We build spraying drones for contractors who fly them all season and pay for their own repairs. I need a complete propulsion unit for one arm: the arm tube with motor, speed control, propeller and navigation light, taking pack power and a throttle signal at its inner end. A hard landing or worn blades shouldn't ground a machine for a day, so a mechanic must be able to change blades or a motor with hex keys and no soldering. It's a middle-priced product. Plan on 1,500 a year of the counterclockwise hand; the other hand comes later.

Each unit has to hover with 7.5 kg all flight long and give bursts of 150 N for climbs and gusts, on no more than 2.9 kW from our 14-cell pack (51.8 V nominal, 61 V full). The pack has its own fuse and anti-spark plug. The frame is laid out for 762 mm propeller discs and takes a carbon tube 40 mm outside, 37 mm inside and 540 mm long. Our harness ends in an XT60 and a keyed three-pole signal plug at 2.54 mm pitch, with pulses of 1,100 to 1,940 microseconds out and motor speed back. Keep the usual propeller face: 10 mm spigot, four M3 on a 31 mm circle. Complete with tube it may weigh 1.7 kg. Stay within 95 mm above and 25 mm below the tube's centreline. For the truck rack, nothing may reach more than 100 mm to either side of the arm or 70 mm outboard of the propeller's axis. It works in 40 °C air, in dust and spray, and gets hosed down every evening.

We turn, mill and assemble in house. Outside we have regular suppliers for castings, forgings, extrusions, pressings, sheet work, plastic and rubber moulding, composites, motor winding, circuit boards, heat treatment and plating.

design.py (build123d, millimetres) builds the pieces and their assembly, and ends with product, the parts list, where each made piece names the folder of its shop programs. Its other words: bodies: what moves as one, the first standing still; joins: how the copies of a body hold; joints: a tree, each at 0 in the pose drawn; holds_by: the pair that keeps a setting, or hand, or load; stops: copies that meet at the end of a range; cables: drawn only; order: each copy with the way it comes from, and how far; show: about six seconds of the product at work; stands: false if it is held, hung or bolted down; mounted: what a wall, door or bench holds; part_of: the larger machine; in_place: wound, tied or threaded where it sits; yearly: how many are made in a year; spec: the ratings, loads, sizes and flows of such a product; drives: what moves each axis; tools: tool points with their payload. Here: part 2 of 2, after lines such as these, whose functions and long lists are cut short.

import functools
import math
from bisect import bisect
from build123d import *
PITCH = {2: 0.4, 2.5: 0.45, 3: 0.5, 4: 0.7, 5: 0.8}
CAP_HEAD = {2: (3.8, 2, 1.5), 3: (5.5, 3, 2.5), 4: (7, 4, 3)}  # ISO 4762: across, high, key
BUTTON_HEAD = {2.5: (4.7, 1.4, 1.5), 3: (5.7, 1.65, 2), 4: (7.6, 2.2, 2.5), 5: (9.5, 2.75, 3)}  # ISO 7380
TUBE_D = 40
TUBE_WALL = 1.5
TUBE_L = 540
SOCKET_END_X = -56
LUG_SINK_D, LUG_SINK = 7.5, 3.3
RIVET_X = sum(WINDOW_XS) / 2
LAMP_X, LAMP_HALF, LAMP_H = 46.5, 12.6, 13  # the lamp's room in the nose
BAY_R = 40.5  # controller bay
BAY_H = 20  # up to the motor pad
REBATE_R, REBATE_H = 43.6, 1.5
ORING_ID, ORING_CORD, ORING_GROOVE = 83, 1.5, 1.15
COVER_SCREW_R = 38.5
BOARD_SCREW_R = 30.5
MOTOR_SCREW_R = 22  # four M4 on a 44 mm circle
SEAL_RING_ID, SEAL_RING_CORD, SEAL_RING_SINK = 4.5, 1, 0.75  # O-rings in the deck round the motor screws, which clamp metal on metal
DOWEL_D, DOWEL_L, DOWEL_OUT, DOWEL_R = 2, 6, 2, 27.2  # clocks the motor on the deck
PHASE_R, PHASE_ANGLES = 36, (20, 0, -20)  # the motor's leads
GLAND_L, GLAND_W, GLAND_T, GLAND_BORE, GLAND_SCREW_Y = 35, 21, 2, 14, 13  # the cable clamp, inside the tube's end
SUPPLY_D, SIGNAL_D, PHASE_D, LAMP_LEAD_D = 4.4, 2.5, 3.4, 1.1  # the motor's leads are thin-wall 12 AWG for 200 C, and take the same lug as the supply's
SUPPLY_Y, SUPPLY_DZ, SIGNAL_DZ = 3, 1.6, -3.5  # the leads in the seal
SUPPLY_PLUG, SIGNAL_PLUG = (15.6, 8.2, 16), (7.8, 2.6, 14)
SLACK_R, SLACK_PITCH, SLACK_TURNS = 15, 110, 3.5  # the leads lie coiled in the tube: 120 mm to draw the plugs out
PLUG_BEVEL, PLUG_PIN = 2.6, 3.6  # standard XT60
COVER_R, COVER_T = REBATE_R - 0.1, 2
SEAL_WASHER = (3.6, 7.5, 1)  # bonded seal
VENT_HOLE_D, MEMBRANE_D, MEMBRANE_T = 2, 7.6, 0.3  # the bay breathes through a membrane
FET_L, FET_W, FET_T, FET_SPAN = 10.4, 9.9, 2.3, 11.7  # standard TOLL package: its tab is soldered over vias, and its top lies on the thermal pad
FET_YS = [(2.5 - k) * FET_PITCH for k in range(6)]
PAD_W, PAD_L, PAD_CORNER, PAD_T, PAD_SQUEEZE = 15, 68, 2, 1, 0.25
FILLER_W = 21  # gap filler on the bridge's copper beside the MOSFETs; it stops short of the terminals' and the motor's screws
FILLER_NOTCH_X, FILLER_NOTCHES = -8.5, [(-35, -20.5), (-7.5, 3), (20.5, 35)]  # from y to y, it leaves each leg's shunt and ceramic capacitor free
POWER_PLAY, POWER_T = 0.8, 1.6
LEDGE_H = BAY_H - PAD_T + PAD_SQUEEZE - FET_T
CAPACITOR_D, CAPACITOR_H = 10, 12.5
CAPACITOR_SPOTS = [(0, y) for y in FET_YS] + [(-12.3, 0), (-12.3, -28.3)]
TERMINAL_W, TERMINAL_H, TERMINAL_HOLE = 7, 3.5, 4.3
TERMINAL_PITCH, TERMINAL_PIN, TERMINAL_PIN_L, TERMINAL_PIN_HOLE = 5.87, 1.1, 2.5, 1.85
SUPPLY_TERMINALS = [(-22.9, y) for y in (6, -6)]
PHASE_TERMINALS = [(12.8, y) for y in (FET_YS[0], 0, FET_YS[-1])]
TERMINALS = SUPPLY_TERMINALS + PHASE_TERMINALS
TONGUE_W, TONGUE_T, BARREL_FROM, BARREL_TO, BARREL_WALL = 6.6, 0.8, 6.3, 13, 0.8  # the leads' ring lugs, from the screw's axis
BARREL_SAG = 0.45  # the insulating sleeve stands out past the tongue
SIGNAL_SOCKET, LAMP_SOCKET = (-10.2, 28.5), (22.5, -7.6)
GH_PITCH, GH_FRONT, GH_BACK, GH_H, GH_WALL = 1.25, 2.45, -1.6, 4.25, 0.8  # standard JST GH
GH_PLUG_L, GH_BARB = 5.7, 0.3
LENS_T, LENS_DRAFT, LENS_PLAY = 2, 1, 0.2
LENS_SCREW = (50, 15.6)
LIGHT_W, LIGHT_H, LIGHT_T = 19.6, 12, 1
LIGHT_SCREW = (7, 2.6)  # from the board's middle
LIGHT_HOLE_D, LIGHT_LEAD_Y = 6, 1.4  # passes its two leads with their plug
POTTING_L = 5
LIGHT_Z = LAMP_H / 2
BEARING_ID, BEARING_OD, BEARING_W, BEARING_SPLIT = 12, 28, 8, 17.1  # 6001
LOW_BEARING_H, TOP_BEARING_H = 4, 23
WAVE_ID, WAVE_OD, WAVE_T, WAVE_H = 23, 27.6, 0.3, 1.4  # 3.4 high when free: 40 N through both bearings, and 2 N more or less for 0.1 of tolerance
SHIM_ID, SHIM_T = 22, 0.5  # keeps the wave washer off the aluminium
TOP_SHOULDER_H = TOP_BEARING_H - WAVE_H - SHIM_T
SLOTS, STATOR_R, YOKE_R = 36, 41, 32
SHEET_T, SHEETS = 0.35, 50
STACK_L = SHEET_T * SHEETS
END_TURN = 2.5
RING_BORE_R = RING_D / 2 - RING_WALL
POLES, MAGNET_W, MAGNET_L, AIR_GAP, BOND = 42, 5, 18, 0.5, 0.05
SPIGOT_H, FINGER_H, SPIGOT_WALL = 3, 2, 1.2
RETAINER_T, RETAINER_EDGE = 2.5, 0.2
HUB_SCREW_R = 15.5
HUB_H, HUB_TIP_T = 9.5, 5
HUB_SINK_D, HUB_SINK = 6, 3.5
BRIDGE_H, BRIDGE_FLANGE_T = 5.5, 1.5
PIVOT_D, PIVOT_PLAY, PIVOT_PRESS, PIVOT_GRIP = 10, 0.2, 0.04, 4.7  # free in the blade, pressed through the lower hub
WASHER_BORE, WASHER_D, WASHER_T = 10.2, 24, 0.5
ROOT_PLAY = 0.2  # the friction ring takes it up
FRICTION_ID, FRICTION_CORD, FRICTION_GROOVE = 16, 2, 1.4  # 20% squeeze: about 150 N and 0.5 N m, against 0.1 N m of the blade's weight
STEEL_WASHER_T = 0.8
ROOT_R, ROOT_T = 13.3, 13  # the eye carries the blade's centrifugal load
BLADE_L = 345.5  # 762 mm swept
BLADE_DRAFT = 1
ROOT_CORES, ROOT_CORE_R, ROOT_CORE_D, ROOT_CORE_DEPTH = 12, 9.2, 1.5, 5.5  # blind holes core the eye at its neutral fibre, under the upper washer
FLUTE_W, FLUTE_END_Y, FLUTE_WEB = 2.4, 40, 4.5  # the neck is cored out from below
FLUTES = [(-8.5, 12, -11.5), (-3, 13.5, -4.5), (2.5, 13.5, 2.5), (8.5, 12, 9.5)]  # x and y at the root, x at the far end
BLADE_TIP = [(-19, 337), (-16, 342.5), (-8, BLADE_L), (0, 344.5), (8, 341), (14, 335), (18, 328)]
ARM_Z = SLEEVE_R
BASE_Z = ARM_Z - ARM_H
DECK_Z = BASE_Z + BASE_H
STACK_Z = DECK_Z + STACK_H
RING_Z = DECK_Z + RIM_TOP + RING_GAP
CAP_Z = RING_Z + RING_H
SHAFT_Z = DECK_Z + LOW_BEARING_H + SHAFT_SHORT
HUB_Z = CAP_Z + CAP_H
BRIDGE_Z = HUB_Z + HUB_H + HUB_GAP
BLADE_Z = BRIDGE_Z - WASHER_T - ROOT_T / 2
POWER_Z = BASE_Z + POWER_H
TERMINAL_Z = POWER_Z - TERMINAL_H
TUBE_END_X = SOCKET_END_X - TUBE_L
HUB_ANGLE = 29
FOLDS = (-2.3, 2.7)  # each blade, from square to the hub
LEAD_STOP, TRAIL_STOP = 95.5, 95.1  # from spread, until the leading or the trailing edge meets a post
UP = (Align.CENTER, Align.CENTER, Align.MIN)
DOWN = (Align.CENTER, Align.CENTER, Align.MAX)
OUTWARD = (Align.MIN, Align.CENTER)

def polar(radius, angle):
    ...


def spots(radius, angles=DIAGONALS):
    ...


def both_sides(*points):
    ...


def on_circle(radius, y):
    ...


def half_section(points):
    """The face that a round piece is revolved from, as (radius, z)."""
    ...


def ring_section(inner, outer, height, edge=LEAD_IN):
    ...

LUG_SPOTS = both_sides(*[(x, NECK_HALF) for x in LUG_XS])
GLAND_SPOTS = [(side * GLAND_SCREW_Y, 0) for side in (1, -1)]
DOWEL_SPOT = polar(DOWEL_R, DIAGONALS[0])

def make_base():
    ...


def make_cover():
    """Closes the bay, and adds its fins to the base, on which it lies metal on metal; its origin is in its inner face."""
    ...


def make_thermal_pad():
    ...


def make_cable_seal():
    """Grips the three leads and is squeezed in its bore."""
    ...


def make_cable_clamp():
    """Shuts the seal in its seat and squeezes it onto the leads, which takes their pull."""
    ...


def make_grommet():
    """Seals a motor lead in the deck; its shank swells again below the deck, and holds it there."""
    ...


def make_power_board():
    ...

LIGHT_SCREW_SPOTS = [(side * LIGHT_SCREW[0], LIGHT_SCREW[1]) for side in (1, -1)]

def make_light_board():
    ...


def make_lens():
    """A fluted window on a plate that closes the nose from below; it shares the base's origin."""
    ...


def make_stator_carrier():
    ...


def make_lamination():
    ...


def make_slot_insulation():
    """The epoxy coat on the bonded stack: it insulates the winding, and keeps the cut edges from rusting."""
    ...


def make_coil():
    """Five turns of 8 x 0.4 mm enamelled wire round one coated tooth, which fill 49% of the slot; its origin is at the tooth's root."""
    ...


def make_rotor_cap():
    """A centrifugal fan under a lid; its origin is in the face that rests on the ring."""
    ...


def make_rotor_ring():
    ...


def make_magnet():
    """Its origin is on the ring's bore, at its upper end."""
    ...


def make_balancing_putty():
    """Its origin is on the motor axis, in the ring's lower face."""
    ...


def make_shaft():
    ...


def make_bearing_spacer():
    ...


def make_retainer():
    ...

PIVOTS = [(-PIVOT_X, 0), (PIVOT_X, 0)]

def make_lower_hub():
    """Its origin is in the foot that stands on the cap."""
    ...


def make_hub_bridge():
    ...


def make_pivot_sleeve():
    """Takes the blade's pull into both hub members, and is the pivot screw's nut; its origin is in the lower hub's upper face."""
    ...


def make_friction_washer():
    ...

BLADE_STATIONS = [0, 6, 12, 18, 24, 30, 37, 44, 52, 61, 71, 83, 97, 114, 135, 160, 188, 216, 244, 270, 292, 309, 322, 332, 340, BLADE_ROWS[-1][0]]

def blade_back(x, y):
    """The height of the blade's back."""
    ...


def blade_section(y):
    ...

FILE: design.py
@functools.cache
def make_blade():
    lean = ROOT_T / 2 * math.tan(math.radians(BLADE_DRAFT))
    with BuildPart() as blade:
        add(Solid.make_loft([blade_section(y) for y in BLADE_STATIONS]))
        with BuildSketch():
            with BuildLine():
                Spline(*BLADE_TIP)
                Polyline(BLADE_TIP[-1], (30, BLADE_TIP[-1][1]), (30, BLADE_L + 10), (-30, BLADE_L + 10), (-30, BLADE_TIP[0][1]), BLADE_TIP[0])
            make_face()
        extrude(amount=20, both=True, mode=Mode.SUBTRACT)
        revolve(half_section([(0, -ROOT_T / 2), (ROOT_R - lean, -ROOT_T / 2), (ROOT_R, 0), (ROOT_R - lean, ROOT_T / 2), (0, ROOT_T / 2)]), Axis.Z)
        Cylinder(PIVOT_D / 2, ROOT_T, mode=Mode.SUBTRACT)
        with Locations((0, 0, ROOT_T / 2)):
            with PolarLocations(ROOT_CORE_R, ROOT_CORES, 180 / ROOT_CORES):
                Hole(ROOT_CORE_D / 2, ROOT_CORE_DEPTH)
        for x, y, far_x in FLUTES:
            start = Vector(x, y, blade_back(x, y) - FLUTE_WEB)
            run = Vector(far_x, FLUTE_END_Y, blade_back(far_x, FLUTE_END_Y) - FLUTE_WEB) - start
            with BuildSketch(Plane(start + run / 2, x_dir=run, z_dir=run.cross(Vector(0, 0, 1).cross(run)))):
                SlotCenterToCenter(run.length, FLUTE_W)
            extrude(amount=ROOT_T, dir=(0, 0, -1), mode=Mode.SUBTRACT)
    return blade.part


# ---------------------------------------------------------------- bought parts


def screw(d, length, heads):
    across, high, key = heads[d]
    with BuildPart() as part:
        with BuildSketch(Plane.XZ):
            with BuildLine():
                Polyline((0, high), (0, -length), (d / 2 - 0.12 * d, -length), (d / 2, 0.12 * d - length), (d / 2, 0), (across / 2, 0))
                if heads is CAP_HEAD:
                    Polyline((across / 2, 0), (across / 2, 0.9 * high), (0.45 * across, high), (0, high))
                else:
                    Line((across / 2, 0), (across / 2, 0.15 * high))
                    RadiusArc((across / 2, 0.15 * high), (0.66 * key, high), -0.6 * across)
                    Line((0.66 * key, high), (0, high))
            make_face()
        revolve(axis=Axis.Z)
        with BuildSketch(Plane.XY.offset(high)):
            RegularPolygon(key / 2, 6, major_radius=False)
        extrude(amount=-0.55 * high, mode=Mode.SUBTRACT)
    return part.part


def washer(bore, outside, thickness):
    with BuildPart() as part:
        Cylinder(outside / 2, thickness, align=UP)
        Cylinder(bore / 2, thickness, align=UP, mode=Mode.SUBTRACT)
    return part.part


def make_mosfet():
    with BuildPart() as mosfet:
        Box(FET_L, FET_W, FET_T, align=UP)
        Box(FET_SPAN, FET_W - 0.8, 0.5, align=UP)  # its leads and the end of its tab
    return mosfet.part


def make_terminal():
    """A tapped brass block on four solder pins; its origin is on the board."""
    with BuildPart() as terminal:
        Box(TERMINAL_W, TERMINAL_W, TERMINAL_H, align=UP)
        with GridLocations(TERMINAL_PITCH, TERMINAL_PITCH, 2, 2):
            Box(TERMINAL_PIN, TERMINAL_PIN, TERMINAL_PIN_L, align=DOWN)
        Cylinder(2, TERMINAL_H, align=UP, mode=Mode.SUBTRACT)  # M4
    return terminal.part


def barrel_rise(lead_d):
    """The height of a lead's axis over the flat back of its lug."""
    return lead_d / 2 + BARREL_WALL - BARREL_SAG


def make_lug(lead_d):
    """An insulated ring lug; its origin is in the eye, and the barrel lies along +x."""
    with BuildPart() as lug:
        with BuildSketch():
            Circle(TONGUE_W / 2)
            Rectangle(BARREL_FROM + 1, lead_d, align=OUTWARD)
            Circle(TERMINAL_HOLE / 2, mode=Mode.SUBTRACT)
        extrude(amount=TONGUE_T)
        with Locations(Plane((BARREL_TO, 0, barrel_rise(lead_d)), z_dir=(1, 0, 0))):
            Cylinder(lead_d / 2 + BARREL_WALL, BARREL_TO - BARREL_FROM, align=DOWN)
            Cylinder(lead_d / 2, BARREL_TO - BARREL_FROM - 2, align=DOWN, mode=Mode.SUBTRACT)
    return lug.part


def make_gh_plug(poles):
    """It shares its socket's origin; a barb on one side latches and keys it."""
    width, height = (poles + 1) * GH_PITCH, GH_H - 2 * GH_WALL
    with BuildPart() as plug:
        with Locations((GH_BACK + GH_WALL, 0, GH_WALL)):
            Box(GH_PLUG_L, width, height, align=(Align.MIN, Align.CENTER, Align.MIN))
        with Locations((GH_FRONT - 2 * GH_WALL, 0, GH_H - GH_WALL)):
            Box(GH_WALL, GH_PITCH, GH_BARB, align=UP)
    return plug.part


def make_gh_socket(poles):
    """Its mouth faces +x."""
    with BuildPart() as socket:
        with Locations((GH_BACK, 0)):
            Box(GH_FRONT - GH_BACK, (poles + 1) * GH_PITCH + 2, GH_H, align=(Align.MIN, Align.CENTER, Align.MIN))
        add(make_gh_plug(poles), mode=Mode.SUBTRACT)
    return socket.part


def make_wave_washer():
    """Three waves, at their working height."""
    wave, turns = (WAVE_H - WAVE_T) / 2, range(0, 360, 10)
    rims = [Edge.make_spline([(*polar(d / 2, a), wave + polar(wave, 3 * a)[0]) for a in turns], periodic=True) for d in (WAVE_ID, WAVE_OD)]
    with BuildPart() as spring:
        extrude(Face.make_surface_from_curves(*rims), WAVE_T, dir=(0, 0, 1))
    return spring.part


def make_rod(d, length):
    with BuildPart() as rod:
        Cylinder(d / 2, length, align=UP)
    return rod.part


def make_bearing_ring(inner, outer):
    with BuildPart() as ring:
        revolve(ring_section(inner / 2, outer / 2, BEARING_W), Axis.Z)
    return ring.part


def make_o_ring(bore, cord):
    with BuildPart() as ring:
        Torus((bore + cord) / 2, cord / 2)
    return ring.part


def make_lead_potting():
    """Fills the hole between the bay and the lamp room, round the lamp's leads."""
    with BuildPart() as potting:
        Cylinder(LIGHT_HOLE_D / 2, POTTING_L, align=UP)
        with Locations((LIGHT_LEAD_Y, 0), (-LIGHT_LEAD_Y, 0)):
            Cylinder(LAMP_LEAD_D / 2, POTTING_L, align=UP, mode=Mode.SUBTRACT)
    return potting.part


def make_gap_filler():
    """Leads the heat of the MOSFETs' tabs from the board's copper into the motor pad; its origin is in the board's top."""
    with BuildPart() as filler:
        with BuildSketch():
            RectangleRounded(FILLER_W, PAD_L, PAD_CORNER)
            Rectangle(FET_SPAN, FET_YS[0] - FET_YS[-1] + FET_W, mode=Mode.SUBTRACT)
            for start, end in FILLER_NOTCHES:
                with Locations((FILLER_NOTCH_X, start)):
                    Rectangle(FILLER_W, end - start, align=(Align.MAX, Align.MIN), mode=Mode.SUBTRACT)
        extrude(amount=BAY_H - LEDGE_H)
        with Locations((0, 0, FET_T)):
            Box(PAD_W, PAD_L, PAD_T, align=UP, mode=Mode.SUBTRACT)
        with Locations(*PHASE_TERMINALS):
            with GridLocations(TERMINAL_PITCH, TERMINAL_PITCH, 2, 2):
                Cylinder(TERMINAL_PIN_HOLE / 2, TERMINAL_PIN_L - POWER_T, align=UP, mode=Mode.SUBTRACT)
    return filler.part


def make_capacitor():
    with BuildPart() as can:
        Cylinder(CAPACITOR_D / 2, CAPACITOR_H, align=UP)
        fillet(can.edges().filter_by(GeomType.CIRCLE), 0.6)
    return can.part


def make_supply_plug():
    """XT60: two bevelled corners key it; plus is on the flat side, minus on the bevelled one."""
    with BuildPart() as plug:
        with BuildSketch():
            outline = Rectangle(*SUPPLY_PLUG[:2])
            chamfer(outline.vertices().group_by(Axis.X)[0], PLUG_BEVEL)
        extrude(amount=SUPPLY_PLUG[2])
        with Locations((0, 0, SUPPLY_PLUG[2])):
            Box(11, 6, 7.5, align=DOWN, mode=Mode.SUBTRACT)
        with Locations((PLUG_PIN, 0, 8.5), (-PLUG_PIN, 0, 8.5)):
            Cylinder(1.75, 6.5, align=UP)
    return plug.part


def make_signal_plug():
    """Three poles at 2.54 mm, with a key rib."""
    with BuildPart() as plug:
        Box(*SIGNAL_PLUG, align=UP)
        with Locations((2.54, 1.6, 0)):
            Box(1, 0.8, SIGNAL_PLUG[2], align=UP)
        with Locations((0, 0, SIGNAL_PLUG[2])):
            with GridLocations(2.54, 0, 3, 1):
                Box(1, 1, 6, align=DOWN, mode=Mode.SUBTRACT)
    return plug.part


ALONG_ARM = Plane.YZ.location  # z along the arm, x across it, y up
FLIP = Rot(X=180)
HUB = Rot(Z=HUB_ANGLE)
LIGHT_PLACE = Pos(LAMP_X, 0, BASE_Z + LIGHT_Z) * ALONG_ARM
SUPPLY_PLUG_AT = (TUBE_END_X + 20, PLUG_BEVEL / 2, ARM_Z - on_circle(TUBE_D / 2 - TUBE_WALL, (SUPPLY_PLUG[0] - PLUG_BEVEL) / 2) + SUPPLY_PLUG[1] / 2)
SIGNAL_PLUG_AT = (SUPPLY_PLUG_AT[0], 0, SUPPLY_PLUG_AT[2] + (SUPPLY_PLUG[1] + SIGNAL_PLUG[1]) / 2)


def facing(spot, target, z):
    """The place at a spot whose x axis points at the target."""
    return Pos(*spot, z) * Rot(Z=math.degrees(math.atan2(target[1] - spot[1], target[0] - spot[0])))


PHASE_DROPS = spots(PHASE_R, PHASE_ANGLES)
SUPPLY_LUGS = [facing(spot, (1 - BAY_R, math.copysign(SUPPLY_Y, spot[1])), TERMINAL_Z - TONGUE_T) for spot in SUPPLY_TERMINALS]
PHASE_LUGS = [facing(spot, drop, TERMINAL_Z) * FLIP for spot, drop in zip(PHASE_TERMINALS, PHASE_DROPS)]
SIGNAL_PLACE, LAMP_PLACE = Pos(*SIGNAL_SOCKET, POWER_Z) * Rot(Z=180) * FLIP, Pos(*LAMP_SOCKET, POWER_Z) * FLIP

if __name__ == "__main__":
    blade, lamination, coil, magnet = make_blade(), make_lamination(), make_coil(), make_magnet()
    inner_ring, outer_ring = make_bearing_ring(BEARING_ID, BEARING_SPLIT), make_bearing_ring(BEARING_SPLIT + 0.1, BEARING_OD)
    grommet, mosfet, capacitor, terminal = make_grommet(), make_mosfet(), make_capacitor(), make_terminal()
    ring_lug = make_lug(SUPPLY_D)
    pivot_sleeve, friction_washer, friction_ring = make_pivot_sleeve(), make_friction_washer(), make_o_ring(FRICTION_ID, FRICTION_CORD)
    seal_washer, seal_ring, steel_washer = washer(*SEAL_WASHER), make_o_ring(SEAL_RING_ID, SEAL_RING_CORD), washer(4.3, 9, STEEL_WASHER_T)
    clamp_screw, pivot_screw, hub_screw = screw(4, 20, CAP_HEAD), screw(4, 12, CAP_HEAD), screw(3, 12, CAP_HEAD)
    cover_screw, gland_screw, light_screw = screw(3, 8, CAP_HEAD), screw(3, 8, CAP_HEAD), screw(2, 4, CAP_HEAD)
    motor_screw, terminal_screw = screw(4, 12, BUTTON_HEAD), screw(4, 6, BUTTON_HEAD)
    board_screw, lens_screw = screw(3, 6, BUTTON_HEAD), screw(2.5, 6, BUTTON_HEAD)
    cover_foot = BASE_Z + REBATE_H - COVER_T - SEAL_WASHER[2]
    gland = Pos(SOCKET_END_X - GLAND_T, 0, ARM_Z) * ALONG_ARM
    bearing_zs = (DECK_Z + LOW_BEARING_H, DECK_Z + TOP_BEARING_H)
    retainer_z = bearing_zs[0] - RETAINER_T
    assembly = Compound(children=[
        Pos(TUBE_END_X, 0, ARM_Z) * ALONG_ARM * washer(TUBE_D - 2 * TUBE_WALL, TUBE_D, TUBE_L),  # Arm tube-1
        Pos(SUPPLY_PLUG_AT) * Rot(Z=180) * ALONG_ARM * make_supply_plug(),  # Supply plug-1
        Pos(SIGNAL_PLUG_AT) * Rot(Z=180) * ALONG_ARM * make_signal_plug(),  # Signal plug-1
        Pos(Z=BASE_Z) * make_base(),  # Base-1
        *[Pos(*p, DECK_Z - LUG_SINK) * clamp_screw for p in LUG_SPOTS],  # Clamp screw
        Pos(SOCKET_END_X, 0, ARM_Z) * ALONG_ARM * make_cable_seal(),  # Cable seal-1
        gland * make_cable_clamp(),  # Cable clamp-1
        *[gland * Pos(*p) * FLIP * gland_screw for p in GLAND_SPOTS],  # Gland screw
        *[Pos(*p, DECK_Z) * grommet for p in PHASE_DROPS],  # Grommet
        Pos(Z=BASE_Z + REBATE_H) * make_cover(),  # Cover-1
        Pos(Z=BASE_Z + REBATE_H) * make_rod(MEMBRANE_D, MEMBRANE_T),  # Vent membrane-1
        Pos(Z=BASE_Z + REBATE_H + ORING_GROOVE / 2) * make_o_ring(ORING_ID, ORING_CORD),  # Cover O-ring-1
        *[Pos(*p, cover_foot) * seal_washer for p in spots(COVER_SCREW_R)],  # Sealing washer
        *[Pos(*p, cover_foot) * FLIP * cover_screw for p in spots(COVER_SCREW_R)],  # Cover screw
        Pos(Z=BASE_Z + LEDGE_H + FET_T) * make_thermal_pad(),  # Thermal pad-1
        Pos(Z=BASE_Z + LEDGE_H) * make_gap_filler(),  # Gap filler-1
        Pos(Z=POWER_Z) * make_power_board(),  # Power board-1
        *[Pos(0, y, BASE_Z + LEDGE_H) * mosfet for y in FET_YS],  # MOSFET
        *[Pos(*p, POWER_Z) * FLIP * capacitor for p in CAPACITOR_SPOTS],  # Capacitor
        *[Pos(*p, POWER_Z) * FLIP * board_screw for p in spots(BOARD_SCREW_R)],  # Board screw
        *[Pos(*p, POWER_Z) * FLIP * terminal for p in TERMINALS],  # Terminal
        *[place * ring_lug for place in SUPPLY_LUGS],  # Supply lug
        *[place * ring_lug for place in PHASE_LUGS],  # Phase lug
        *[Pos(*p, TERMINAL_Z - TONGUE_T) * FLIP * terminal_screw for p in TERMINALS],  # Terminal screw
        SIGNAL_PLACE * make_gh_socket(3),  # Command socket-1
        SIGNAL_PLACE * make_gh_plug(3),  # Command plug-1
        LAMP_PLACE * make_gh_socket(2),  # Lamp socket-1
        LAMP_PLACE * make_gh_plug(2),  # Lamp plug-1
        LIGHT_PLACE * make_light_board(),  # Light board-1
        *[LIGHT_PLACE * Pos(*p, LIGHT_T) * light_screw for p in LIGHT_SCREW_SPOTS],  # Light screw
        LIGHT_PLACE * Pos(0, LIGHT_SCREW[1], BAY_R - LAMP_X) * make_lead_potting(),  # Lead potting-1
        Pos(Z=BASE_Z) * make_lens(),  # Lens-1
        *[Pos(*p, BASE_Z - LENS_T) * FLIP * lens_screw for p in both_sides(LENS_SCREW)],  # Lens screw
        Pos(Z=DECK_Z) * make_stator_carrier(),  # Stator carrier-1
        Pos(*DOWEL_SPOT, DECK_Z - DOWEL_OUT) * make_rod(DOWEL_D, DOWEL_L),  # Dowel-1
        *[Pos(*p, DECK_Z - SEAL_RING_SINK / 2) * seal_ring for p in spots(MOTOR_SCREW_R)],  # Sealing ring
        *[Pos(*p, BASE_Z + BAY_H) * FLIP * motor_screw for p in spots(MOTOR_SCREW_R)],  # Motor screw
        *[Pos(Z=STACK_Z + k * SHEET_T) * lamination for k in range(SHEETS)],  # Lamination
        Pos(Z=STACK_Z) * make_slot_insulation(),  # Slot insulation-1
        *[Rot(Z=360 * k / SLOTS) * Pos(YOKE_R, 0, STACK_Z + STACK_L / 2) * coil for k in range(SLOTS)],  # Coil
        *[Pos(Z=z) * outer_ring for z in bearing_zs],  # Bearing outer ring
        *[Pos(Z=z) * inner_ring for z in bearing_zs],  # Bearing inner ring
        Pos(Z=bearing_zs[0] + BEARING_W) * make_bearing_spacer(),  # Bearing spacer-1
        Pos(Z=DECK_Z + TOP_SHOULDER_H) * washer(SHIM_ID, WAVE_OD, SHIM_T),  # Shim-1
        Pos(Z=bearing_zs[1] - WAVE_H) * make_wave_washer(),  # Wave washer-1
        Pos(Z=SHAFT_Z) * make_shaft(),  # Shaft-1
        Pos(Z=retainer_z) * make_retainer(),  # Retainer-1
        Pos(Z=retainer_z) * FLIP * screw(5, 12, BUTTON_HEAD),  # Retainer screw-1
        HUB * Pos(Z=CAP_Z) * make_rotor_cap(),  # Rotor cap-1
        Pos(Z=RING_Z) * make_rotor_ring(),  # Rotor ring-1
        *[HUB * Rot(Z=360 * k / POLES) * Pos(RING_BORE_R, 0, CAP_Z - SPIGOT_H) * magnet for k in range(POLES)],  # Magnet
        HUB * Pos(Z=RING_Z) * make_balancing_putty(),  # Balancing putty-1
        HUB * Pos(Z=HUB_Z) * make_lower_hub(),  # Lower hub-1
        *[HUB * Pos(*p, HUB_Z + HUB_H - HUB_SINK) * hub_screw for p in spots(HUB_SCREW_R)],  # Hub screw
        *[HUB * Pos(*p, HUB_Z + HUB_H) * pivot_sleeve for p in PIVOTS],  # Pivot sleeve
        *[HUB * Pos(*p, z) * friction_washer for p in PIVOTS for z in (HUB_Z + HUB_H + ROOT_PLAY, BRIDGE_Z - WASHER_T)],  # Friction washer
        *[HUB * Pos(*p, BLADE_Z) * Rot(Z=fold) * blade for p, fold in zip(PIVOTS, FOLDS)],  # Blade
        *[HUB * Pos(*p, HUB_Z + HUB_H + (ROOT_PLAY - FRICTION_GROOVE) / 2) * friction_ring for p in PIVOTS],  # Friction ring
        HUB * Pos(Z=BRIDGE_Z) * make_hub_bridge(),  # Hub bridge-1
        *[HUB * Pos(*p, BRIDGE_Z + BRIDGE_H) * steel_washer for p in PIVOTS],  # Pivot washer
        *[HUB * Pos(*p, BRIDGE_Z + BRIDGE_H + STEEL_WASHER_T) * pivot_screw for p in PIVOTS],  # Pivot screw
    ])


def copies(name, count):
    return [f"{name}-{k + 1}" for k in range(count)]


def one_by_one(names, way, travel):
    return [{"put": [name], "from": way, "travel": travel} for name in names]


def step(names, way, travel):
    return {"put": names, "from": way, "travel": travel}


def made(folder, material, finish, **more):
    return {"folder": folder, "material": material, "finish": finish, **more}


def bought(name, material, finish, grams, **more):
    return {"bought": name, "material": material, "finish": finish, "grams": grams, **more}


def tapped(d, start, end):
    return {"male": False, "d": d, "pitch": PITCH[d], "from": start, "to": end}


def lead(d, finish, *points):
    return {"d": d, "finish": finish, "through": [list(p) for p in points]}


def into(place, x, y, z):
    """Where a lead enters a lug or plug, along that piece's -x."""
    frame = Plane(place)
    return ("mount", [round(v, 3) for v in frame.from_local_coords((x, y, z))], [round(-v, 3) for v in frame.x_dir])


def bend(start, heading, toward, radius, angle):
    """Points along a lead's bend, every 30 degrees or less."""
    start, heading, toward, count = Vector(*start), Vector(*heading), Vector(*toward), math.ceil(angle / 30)
    turns = [polar(1, angle * k / count) for k in range(count + 1)]
    return [("mount", [round(v, 3) for v in start + (heading * s + toward * (1 - c)) * radius], [round(v, 3) for v in heading * c + toward * s]) for c, s in turns]


def phase_lead(drop, lug):
    """Down from the winding through its grommet, and round a quarter turn into its lug."""
    end, radius = into(lug, BARREL_TO - 2, 0, barrel_rise(SUPPLY_D)), 3 * PHASE_D
    return lead(PHASE_D, "black rubber", ("mount", [*drop, STACK_Z - END_TURN], BELOW), *bend((*drop, end[1][2] + radius), BELOW, end[2], radius, 90), end)


def coiled(start):
    """A lead's slack, from the tube's far end toward the base."""
    way = []
    for k in range(round(4 * SLACK_TURNS) + 1):
        y, z = polar(SLACK_R, start + 90 * k)
        way.append(("arm" if k <= 2 * SLACK_TURNS else "mount", [TUBE_END_X + 80 + k * SLACK_PITCH / 4, y, ARM_Z + z], [SLACK_PITCH / math.tau, -z, y]))
    return way


ABOVE, BELOW, AHEAD, BEHIND, LEFT = [0, 0, 1], [0, 0, -1], [1, 0, 0], [-1, 0, 0], [0, 1, 0]
ANODISED = "#1b1c1e anodised"
LAMINATIONS, COILS, MAGNETS = copies("Lamination", SHEETS), copies("Coil", SLOTS), copies("Magnet", POLES)
MOSFETS, CAPACITORS, SOCKETS = copies("MOSFET", len(FET_YS)), copies("Capacitor", len(CAPACITOR_SPOTS)), ["Command socket-1", "Lamp socket-1"]
ROTOR = ["Rotor cap-1", "Rotor ring-1", "Shaft-1", "Bearing spacer-1", "Retainer-1", "Retainer screw-1", "Lower hub-1", "Hub bridge-1", "Balancing putty-1", *MAGNETS,
         *copies("Bearing inner ring", 2), *copies("Hub screw", 4), *copies("Pivot sleeve", 2), *copies("Friction washer", 4), *copies("Friction ring", 2),
         *copies("Pivot washer", 2), *copies("Pivot screw", 2)]
MOUNT = ["Base-1", "Cable seal-1", "Cable clamp-1", "Cover-1", "Cover O-ring-1", "Vent membrane-1", "Thermal pad-1", "Gap filler-1", "Power board-1", "Light board-1", "Lens-1",
         "Command plug-1", "Lamp plug-1", "Lead potting-1", "Stator carrier-1", "Dowel-1", "Slot insulation-1", "Shim-1", "Wave washer-1",
         *LAMINATIONS, *COILS, *MOSFETS, *CAPACITORS, *SOCKETS, *copies("Clamp screw", 4), *copies("Gland screw", 2), *copies("Grommet", 3), *copies("Sealing washer", 4),
         *copies("Cover screw", 4), *copies("Board screw", 4), *copies("Terminal", 5), *copies("Terminal screw", 5), *copies("Supply lug", 2), *copies("Phase lug", 3),
         *copies("Light screw", 2), *copies("Lens screw", 2), *copies("Motor screw", 4), *copies("Sealing ring", 4), *copies("Bearing outer ring", 2)]
SPREAD = (90 - FOLDS[0], -90 - FOLDS[1])
FOLD_RANGES = [[round(spread - TRAIL_STOP, 1), round(spread + LEAD_STOP, 1)] for spread in SPREAD]
GH_TAIL = GH_BACK + GH_WALL + GH_PLUG_L
SIGNAL_BEND_R, SIGNAL_SWING, SIGNAL_DIP = 8, 60, (0, -0.93, -0.36)  # the signal cable's S bend under the board is its slack
LAMP_LEAD_Z = BASE_Z + LIGHT_Z + LIGHT_SCREW[1]

product = {
    "name": "Multirotor arm propulsion module",
    "yearly": 1500,
    "pieces": {
        "Base": made("base", "aluminium 6061-T6", ANODISED),
        "Cover": made("cover", "aluminium 6061-T6", ANODISED),
        "Cable seal": made("cable_seal", "silicone", "black rubber"),
        "Cable clamp": made("cable_clamp", "aluminium 5052-H32", "aluminium"),
        "Grommet": made("grommet", "silicone", "black rubber"),
        "Thermal pad": made("thermal_pad", "silicone", "light blue rubber"),  # ceramic-filled, 5 W/mK
        "Power board": made("power_board", "FR4", "green"),
        "Light board": made("light_board", "FR4", "white"),
        "Lens": made("lens", "PC", "clear"),
        "Stator carrier": made("stator_carrier", "aluminium 6061-T6", ANODISED),
        "Lamination": made("lamination", "electrical steel M270-35A", "grey steel"),
        "Rotor cap": made("rotor_cap", "aluminium 6061-T6", ANODISED),
        "Rotor ring": made("rotor_ring", "mild steel S235", "nickel"),
        "Shaft": made("shaft", "stainless steel 420", "stainless steel"),
        "Bearing spacer": made("bearing_spacer", "stainless steel 303", "stainless steel"),
        "Retainer": made("retainer", "stainless steel 303", "stainless steel"),
        "Lower hub": made("lower_hub", "aluminium 6061-T6", ANODISED),
        "Hub bridge": made("hub_bridge", "aluminium 6061-T6", ANODISED),
        "Pivot sleeve": made("pivot_sleeve", "stainless steel 303", "stainless steel"),
        "Friction washer": made("friction_washer", "acetal (POM)", "black plastic"),
        "Blade": made("blade", "PA6-GF30", "#45484b plastic"),
        "Arm tube": bought("carbon fibre tube 40 x 37 x 540, twill, glossy", "carbon fibre composite", "#1c1d1f plastic", 150),
        "Coil": bought("enamelled copper winding wire 8 x 0.4, class H, 5 turns", "copper", "#8e2f1c paint", 2.6),
        "Slot insulation": bought("insulating epoxy resin for stators, fused from powder, class H, 0.15 mm", "epoxy resin", "#2f6b4a paint", 4),
        "Balancing putty": bought("two-part epoxy balancing putty", "epoxy", "blue plastic", 0.04),
        "Magnet": bought("neodymium arc magnet N45SH 18 x 5 x 2, nickel plated", "neodymium", "nickel", 1.3),
        "Bearing outer ring": {"bought": "BEARING 6001"},  # 6001-2RS, sealed on both sides
        "Bearing inner ring": {"bought": "BEARING 6001"},
        "Wave washer": bought("wave spring washer for bearing 6001, 27.6 x 23 x 0.3, 40 N", "spring steel", "bright steel", 0.43, flexible=True),
        "Shim": bought("shim ring 22 x 27.6 x 0.5, steel", "steel", "bright steel", 0.9),
        "Dowel": {"bought": "ISO2338 2x6", "finish": "stainless steel"},
        "MOSFET": bought("power MOSFET IPT015N10N5, 100 V 300 A 1.5 milliohm, TOLL", "epoxy", "black plastic", 0.8),
        "Capacitor": bought("polymer capacitor 68 uF 100 V, 3 A ripple at 125 C, 10 x 12.5", "aluminium", "#20283c plastic", 1.6),

        "Terminal": bought("solder-in screw terminal M4, 7 x 7, 50 A continuous, tinned brass", "brass", "tin", 1.2, threads=[tapped(4, [0, 0, 0], [0, 0, TERMINAL_H])]),
        "Supply lug": bought("heat-shrink insulated ring terminal for 12 AWG supply lead, M4, narrow tongue, 48 A continuous, 125 C", "copper", "yellow plastic", 1.1),
        "Phase lug": bought("heat-shrink insulated ring terminal for 12 AWG phase lead, M4, narrow tongue, 48 A continuous, 125 C", "copper", "yellow plastic", 1.1),
        "Command socket": bought("JST GH socket, 3 poles, side entry, surface mount", "PA6", "white plastic", 0.15),
        "Command plug": bought("JST GH plug, 3 poles, latching", "PA6", "white plastic", 0.08),
        "Lamp socket": bought("JST GH socket, 2 poles, side entry, surface mount", "PA6", "white plastic", 0.12),
        "Lamp plug": bought("JST GH plug, 2 poles, latching", "PA6", "white plastic", 0.06),
        "Supply plug": bought("XT60 plug, 60 A", "PA6", "yellow plastic", 4),
        "Signal plug": bought("keyed signal plug, 3 poles at 2.54 mm", "PA6", "black plastic", 1),
        "Sealing ring": {"bought": "ORING 4.5x1"},
        "Vent membrane": bought("self-adhesive ePTFE vent patch 7.6 mm, oil-repellent, IP67", "PET", "white plastic", 0.02),
        "Lead potting": bought("neutral-cure silicone sealant, round the lamp's leads", "silicone", "white rubber", 0.1),
        "Gap filler": bought("two-part thermal gap filler, neutral addition-cure silicone, 6 W/mK, insulating", "silicone", "pink rubber", 5.3),
        "Cover O-ring": {"bought": "ORING 83x1.5"},
        "Friction ring": {"bought": "ORING 16x2"},
        "Sealing washer": bought("bonded seal M3, 3.6 x 7.5 x 1, stainless steel with a nitrile lip", "stainless steel", "stainless steel", 0.25),
        # Screws are set in medium threadlocker, which also seals the motor screws' threads; the lens screws in sealant, as threadlocker cracks PC
        "Clamp screw": {"bought": "ISO4762 M4x20", "finish": "stainless steel"},
        "Pivot screw": {"bought": "ISO4762 M4x12", "finish": "zinc steel"},  # 2.5 N m; a locking patch keeps it after a blade change
        "Pivot washer": {"bought": "ISO7089 M4", "finish": "zinc steel"},
        "Hub screw": {"bought": "ISO4762 M3x12", "finish": "stainless steel"},
        "Cover screw": {"bought": "ISO4762 M3x8", "finish": "stainless steel"},
        "Gland screw": {"bought": "ISO4762 M3x8", "finish": "stainless steel"},
        "Light screw": {"bought": "ISO4762 M2x4"},
        "Motor screw": {"bought": "ISO7380 M4x12", "finish": "stainless steel"},
        "Retainer screw": {"bought": "ISO7380 M5x12", "finish": "stainless steel"},
        "Board screw": {"bought": "ISO7380 M3x6"},
        "Lens screw": {"bought": "ISO7380 M2.5x6", "finish": "stainless steel"},
        "Terminal screw": {"bought": "ISO7380 M4x6", "finish": "zinc steel"},
    },
    "bodies": {"arm": ["Arm tube-1", "Supply plug-1", "Signal plug-1"], "mount": MOUNT, "rotor": ROTOR,
               "blade A": ["Blade-1"], "blade B": ["Blade-2"]},
    "joins": [
        *[[a, b, "glue"] for a, b in zip(LAMINATIONS, LAMINATIONS[1:])],  # bonding varnish
        *[[name, "Stator carrier-1", "glue"] for name in LAMINATIONS],  # the finished stack is bonded on as one
        ["Slot insulation-1", LAMINATIONS[-1], "glue"],  # fused onto the whole stack
        *[[name, "Slot insulation-1", "glue"] for name in COILS],  # dipped in varnish and baked
        *[[name, "Rotor ring-1", "glue"] for name in (*MAGNETS, "Balancing putty-1")],
        ["Bearing outer ring-1", "Stator carrier-1", "glue"],  # retaining compound; the upper ring floats on the wave washer
        ["Dowel-1", "Stator carrier-1", "press"],
        *[[name, "Lower hub-1", "press"] for name in copies("Pivot sleeve", 2)],
        ["Shaft-1", "Rotor cap-1", "press"],
        ["Rotor cap-1", "Rotor ring-1", "press"],
        ["Rotor cap-1", "Rotor ring-1", "glue"],  # the magnets' epoxy, on the shoulder too
        ["Cable seal-1", "Base-1", "press"],
        ["Lead potting-1", "Base-1", "glue"],
        *[[name, "Base-1", "press"] for name in copies("Grommet", 3)],
        ["Lens-1", "Base-1", "glue"],  # bedded in silicone sealant, which is cut to take it off; the screws hold it
        ["Thermal pad-1", "Base-1", "glue"],  # only its own tack, until the board's screws squeeze it
        ["Gap filler-1", "Base-1", "glue"],  # it cures in place, and peels off when the board is changed
        ["Vent membrane-1", "Cover-1", "glue"],
        ["Supply plug-1", "Arm tube-1", "rests"],  # both plugs hang on their leads, tucked in until the arm is fitted
        ["Signal plug-1", "Supply plug-1", "rests"],
        *[[name, "Power board-1", "solder"] for name in (*MOSFETS, *CAPACITORS, *SOCKETS, *copies("Terminal", 5))],
        ["Command plug-1", "Command socket-1", "snap"],
        ["Lamp plug-1", "Lamp socket-1", "snap"],
    ],
    "joints": [
        # Set once: free until the four screws are tightened. The leads lie loose in the tube and turn with the mount
        {"name": "clamp roll", "type": "hinge", "on": "arm", "moves": "mount", "at": [RIVET_X, 0, ARM_Z], "axis": AHEAD, "holds_by": ["Base-1", "Arm tube-1"]},
        {"name": "motor", "type": "hinge", "on": "mount", "moves": "rotor", "at": [0, 0, RING_Z], "axis": ABOVE},
        *[{"name": f"fold {letter}", "type": "hinge", "on": "rotor", "moves": f"blade {letter}", "at": [*polar(x, HUB_ANGLE), BLADE_Z], "axis": ABOVE, "range": limits,
           "holds_by": [f"Friction washer-{2 * k + 1}", f"Blade-{k + 1}"]} for k, (letter, (x, _), limits) in enumerate(zip("AB", PIVOTS, FOLD_RANGES))],
    ],
    "stops": [{"joint": f"fold {letter}", "at": end, "between": [f"Blade-{k + 1}", "Lower hub-1"]} for k, letter in enumerate("AB") for end in FOLD_RANGES[k]],
    # 36 slots, 42 poles, five turns in delta, 108 rpm a volt, 50 uH a branch: 2.9 N m at 29 A rms and 5.2 N m at 51 A rms (73 A peak) in the leads.
    # At 4,200 rpm and 5.2 N m it needs 45 V between leads, of the 48 V that the bridge gives on 51.8 V.
    # The propeller takes 2.7 N m for 7.5 kgf at 3,000 rpm, and 5.2 N m for 14.6 kgf at 4,200 rpm.
    "drives": [{"joint": "motor", "by": ["Coil-1", "Magnet-1"], "rated": 2.9, "peak": 5.2, "speed": 26400, "brake": False}],
    "tools": [{"on": "Lower hub-1", "at": [0, 0, HUB_Z + HUB_H], "payload_kg": 7.5}],
    # Rails: 14 cells, 51.8 V (61 V at most), 17 A hovering and 55 A peak, by the XT60 plug and two 12 AWG leads to screw terminals on the power board;
    #   12 V 0.3 A from its first converter, for the gate drivers and the lamp; 3.3 V 80 mA from its second, for the microcontroller and amplifiers.
    # Motor: the board's three-phase bridge, by three 12 AWG leads through the deck to screw terminals. It has no brake and no encoder.
    #   Each MOSFET (175 C) gives its heat through its tab and twelve vias to the board's copper, which the gap filler joins to the base,
    #   and through its top to the thermal pad.
    # Bus: eight capacitors bear 24 A of ripple, against 17 A hovering, 23 A climbing and 26 A for the seconds of full thrust.
    # Sensors, all on the board: three shunts (165 A either way), dividers on the bus and on each phase, and a thermistor.
    # Lamp: switched by the board, by two leads potted in the wall of the nose, and a JST GH plug.
    # Protection: comparators open the bridge at 120 A. All on the bus bears 100 V, and the surge clamp holds it under that up to 40 A.
    #   The XT60 is plugged with the pack off: the pack, its fuse and its anti-spark plug belong to the aircraft.
    # Commands and stop: pulses in and speed out through optocouplers, by the signal cable and a JST GH plug; its return is not the battery's.
    #   Without pulses, and while the microcontroller is in reset, the bridge is off; unplugging the XT60 isolates the unit.
    "cables": [
        *[lead(SUPPLY_D, colour, ("arm", [SUPPLY_PLUG_AT[0], SUPPLY_PLUG_AT[1] - math.copysign(PLUG_PIN, y), SUPPLY_PLUG_AT[2]], AHEAD),
               *coiled(-math.copysign(60, y) - 90),
               ("mount", [SOCKET_END_X - 4, math.copysign(SUPPLY_Y, y), ARM_Z + SUPPLY_DZ], AHEAD), ("mount", [-BAY_R - 1, math.copysign(SUPPLY_Y, y), ARM_Z + SUPPLY_DZ], AHEAD),
               into(lug, BARREL_TO - 2, 0, barrel_rise(SUPPLY_D))) for colour, (_, y), lug in zip(("red rubber", "black rubber"), SUPPLY_TERMINALS, SUPPLY_LUGS)],
        lead(SIGNAL_D, "grey rubber", ("arm", SIGNAL_PLUG_AT, AHEAD), *coiled(90), ("mount", [SOCKET_END_X - 4, 0, ARM_Z + SIGNAL_DZ], AHEAD),
             *bend((-BAY_R, 0, ARM_Z + SIGNAL_DZ), AHEAD, LEFT, SIGNAL_BEND_R, SIGNAL_SWING),
             *[(body, at, [-v for v in way]) for body, at, way in bend(into(SIGNAL_PLACE, GH_TAIL, 0, GH_H / 2)[1], BEHIND, SIGNAL_DIP, SIGNAL_BEND_R, SIGNAL_SWING)[::-1]]),
        *[phase_lead(drop, lug) for drop, lug in zip(PHASE_DROPS, PHASE_LUGS)],
        *[lead(LAMP_LEAD_D, colour, ("mount", [LAMP_X, side * LIGHT_LEAD_Y, LAMP_LEAD_Z], BEHIND), ("mount", [BAY_R, side * LIGHT_LEAD_Y, LAMP_LEAD_Z], BEHIND),
               ("mount", [PHASE_R - 1 - side * 0.7, LAMP_SOCKET[1] / 2 + side * 0.7, LAMP_LEAD_Z + 1], [-0.6, -0.7, 0.4]),
               into(LAMP_PLACE, GH_TAIL, -side * GH_PITCH / 2, GH_H / 2)) for colour, side in (("red rubber", 1), ("black rubber", -1))],
    ],
    "order": [
        {"group": "stator", "steps": [{"put": LAMINATIONS[:1]}, *one_by_one(LAMINATIONS[1:], ABOVE, 5),
                                      {"put": ["Slot insulation-1"], "in_place": "poured"},  # fused on in a powder bed
                                      *[{"put": COILS[k::3], "in_place": "wound"} for k in range(3)]]},
        {"group": "bell", "steps": [{"put": ["Rotor cap-1"]}, step(["Shaft-1"], ABOVE, 45), step(["Rotor ring-1"], BELOW, 40), step(MAGNETS, BELOW, 25),
                                    step(["Balancing putty-1"], BELOW, 10)]},  # the bell is spun on its shaft and balanced to G6.3, 3 g mm
        {"group": "motor", "steps": [
            {"put": ["Stator carrier-1"]}, step(["Dowel-1"], BELOW, 10), step(["@stator"], ABOVE, 30), step(["Bearing outer ring-1", "Bearing inner ring-1"], BELOW, 20),
            step(["Bearing spacer-1"], ABOVE, 30), step(["Shim-1"], ABOVE, 20), step(["Wave washer-1"], ABOVE, 20),
            step(["Bearing outer ring-2", "Bearing inner ring-2"], ABOVE, 20), step(["@bell"], ABOVE, 45), step(["Retainer-1"], BELOW, 15), step(["Retainer screw-1"], BELOW, 25)]},
        {"group": "controller", "steps": [
            {"put": ["Power board-1"]}, step(MOSFETS, ABOVE, 10), step([*CAPACITORS, *SOCKETS, *copies("Terminal", 5)], BELOW, 20)]},
        {"group": "cover", "steps": [{"put": ["Cover-1"]}, step(["Vent membrane-1"], ABOVE, 10)]},
        {"group": "propeller", "steps": [
            {"put": ["Lower hub-1"]}, step(copies("Pivot sleeve", 2), BELOW, 25), step(copies("Friction ring", 2), ABOVE, 20), step(["Friction washer-1", "Friction washer-3"], ABOVE, 20),
            step(["Blade-1"], ABOVE, 30), step(["Blade-2"], ABOVE, 40), step(["Friction washer-2", "Friction washer-4"], ABOVE, 20), step(["Hub bridge-1"], ABOVE, 20),
            step(copies("Pivot washer", 2), ABOVE, 10), step(copies("Pivot screw", 2), ABOVE, 20)]},  # then checked on a knife-edge balancer, spread
        # The board goes in bare; every lead comes after it, and is screwed or plugged on its open side
        {"put": ["Base-1"]},
        step(["Thermal pad-1"], BELOW, 35),
        {"put": ["Gap filler-1"], "in_place": "poured"},  # a metered bead round the pad, which the board spreads while it is wet
        step(["@controller"], BELOW, 35),
        step(copies("Board screw", 4), BELOW, 25),
        step(["Light board-1"], AHEAD, 20),
        step(copies("Light screw", 2), AHEAD, 25),
        step(["Lamp plug-1"], AHEAD, 5),
        {"put": ["Lead potting-1"], "in_place": "poured"},
        step(["Lens-1"], BELOW, 20),
        step(copies("Lens screw", 2), BELOW, 15),
        # The harness carries its seal and clamp; its lugs and plug go ahead of them through the cable way
        step(["Cable seal-1"], BEHIND, 65),
        step(["Cable clamp-1"], BEHIND, 55),
        step(copies("Gland screw", 2), BEHIND, 60),
        step(copies("Supply lug", 2), BELOW, 20),
        step(["Command plug-1"], BEHIND, 5),
        # The motor's leads carry their grommets: the lugs pass the deck, the grommets are pressed in, and the leads are drawn down as the motor is lowered
        step(copies("Sealing ring", 4), ABOVE, 10),
        step(copies("Grommet", 3), ABOVE, 15),
        step(["@motor"], ABOVE, 30),
        step(copies("Motor screw", 4), BELOW, 40),
        step(copies("Phase lug", 3), BELOW, 20),
        step(copies("Terminal screw", 5), BELOW, 20),
        step(["Cover O-ring-1"], BELOW, 20),
        step(["@cover"], BELOW, 20),
        step(copies("Sealing washer", 4), BELOW, 15),
        step(copies("Cover screw", 4), BELOW, 20),
        step(["@propeller"], ABOVE, 30),
        step(copies("Hub screw", 4), ABOVE, 40),
        step(["Arm tube-1"], BEHIND, 60),
        step(["Supply plug-1"], BEHIND, 30),  # the plugs are fitted to the leads on the bench, and drawn through the tube
        step(["Signal plug-1"], BEHIND, 30),
        step(copies("Clamp screw", 4), ABOVE, 35),
    ],
    "show": [
        {"move": {"clamp roll": -8}, "seconds": 0.5},
        {"move": {"clamp roll": 0}, "seconds": 0.5},
        {"move": {"fold A": SPREAD[0], "fold B": SPREAD[1]}, "seconds": 1.5},
        {"light": True, "seconds": 0.5},
        {"move": {"motor": 1440}, "seconds": 3.5, "steady": True},
    ],
    "stands": False,
    "mounted": ["Arm tube-1"],
    "part_of": "agricultural multirotor",
    "spec": {
        "grams": 1370,  # an estimate: 1.22 kg with the propeller, and 150 g of tube
        "volts": 51.8,
        "watts": 2900,
        "loads": [{"on": "Lower hub-1", "newtons": 150, "way": ABOVE, "at": [0, 0, HUB_Z + HUB_H]}, {"joint": "motor", "newton_metres": 5.2}],
    },
}
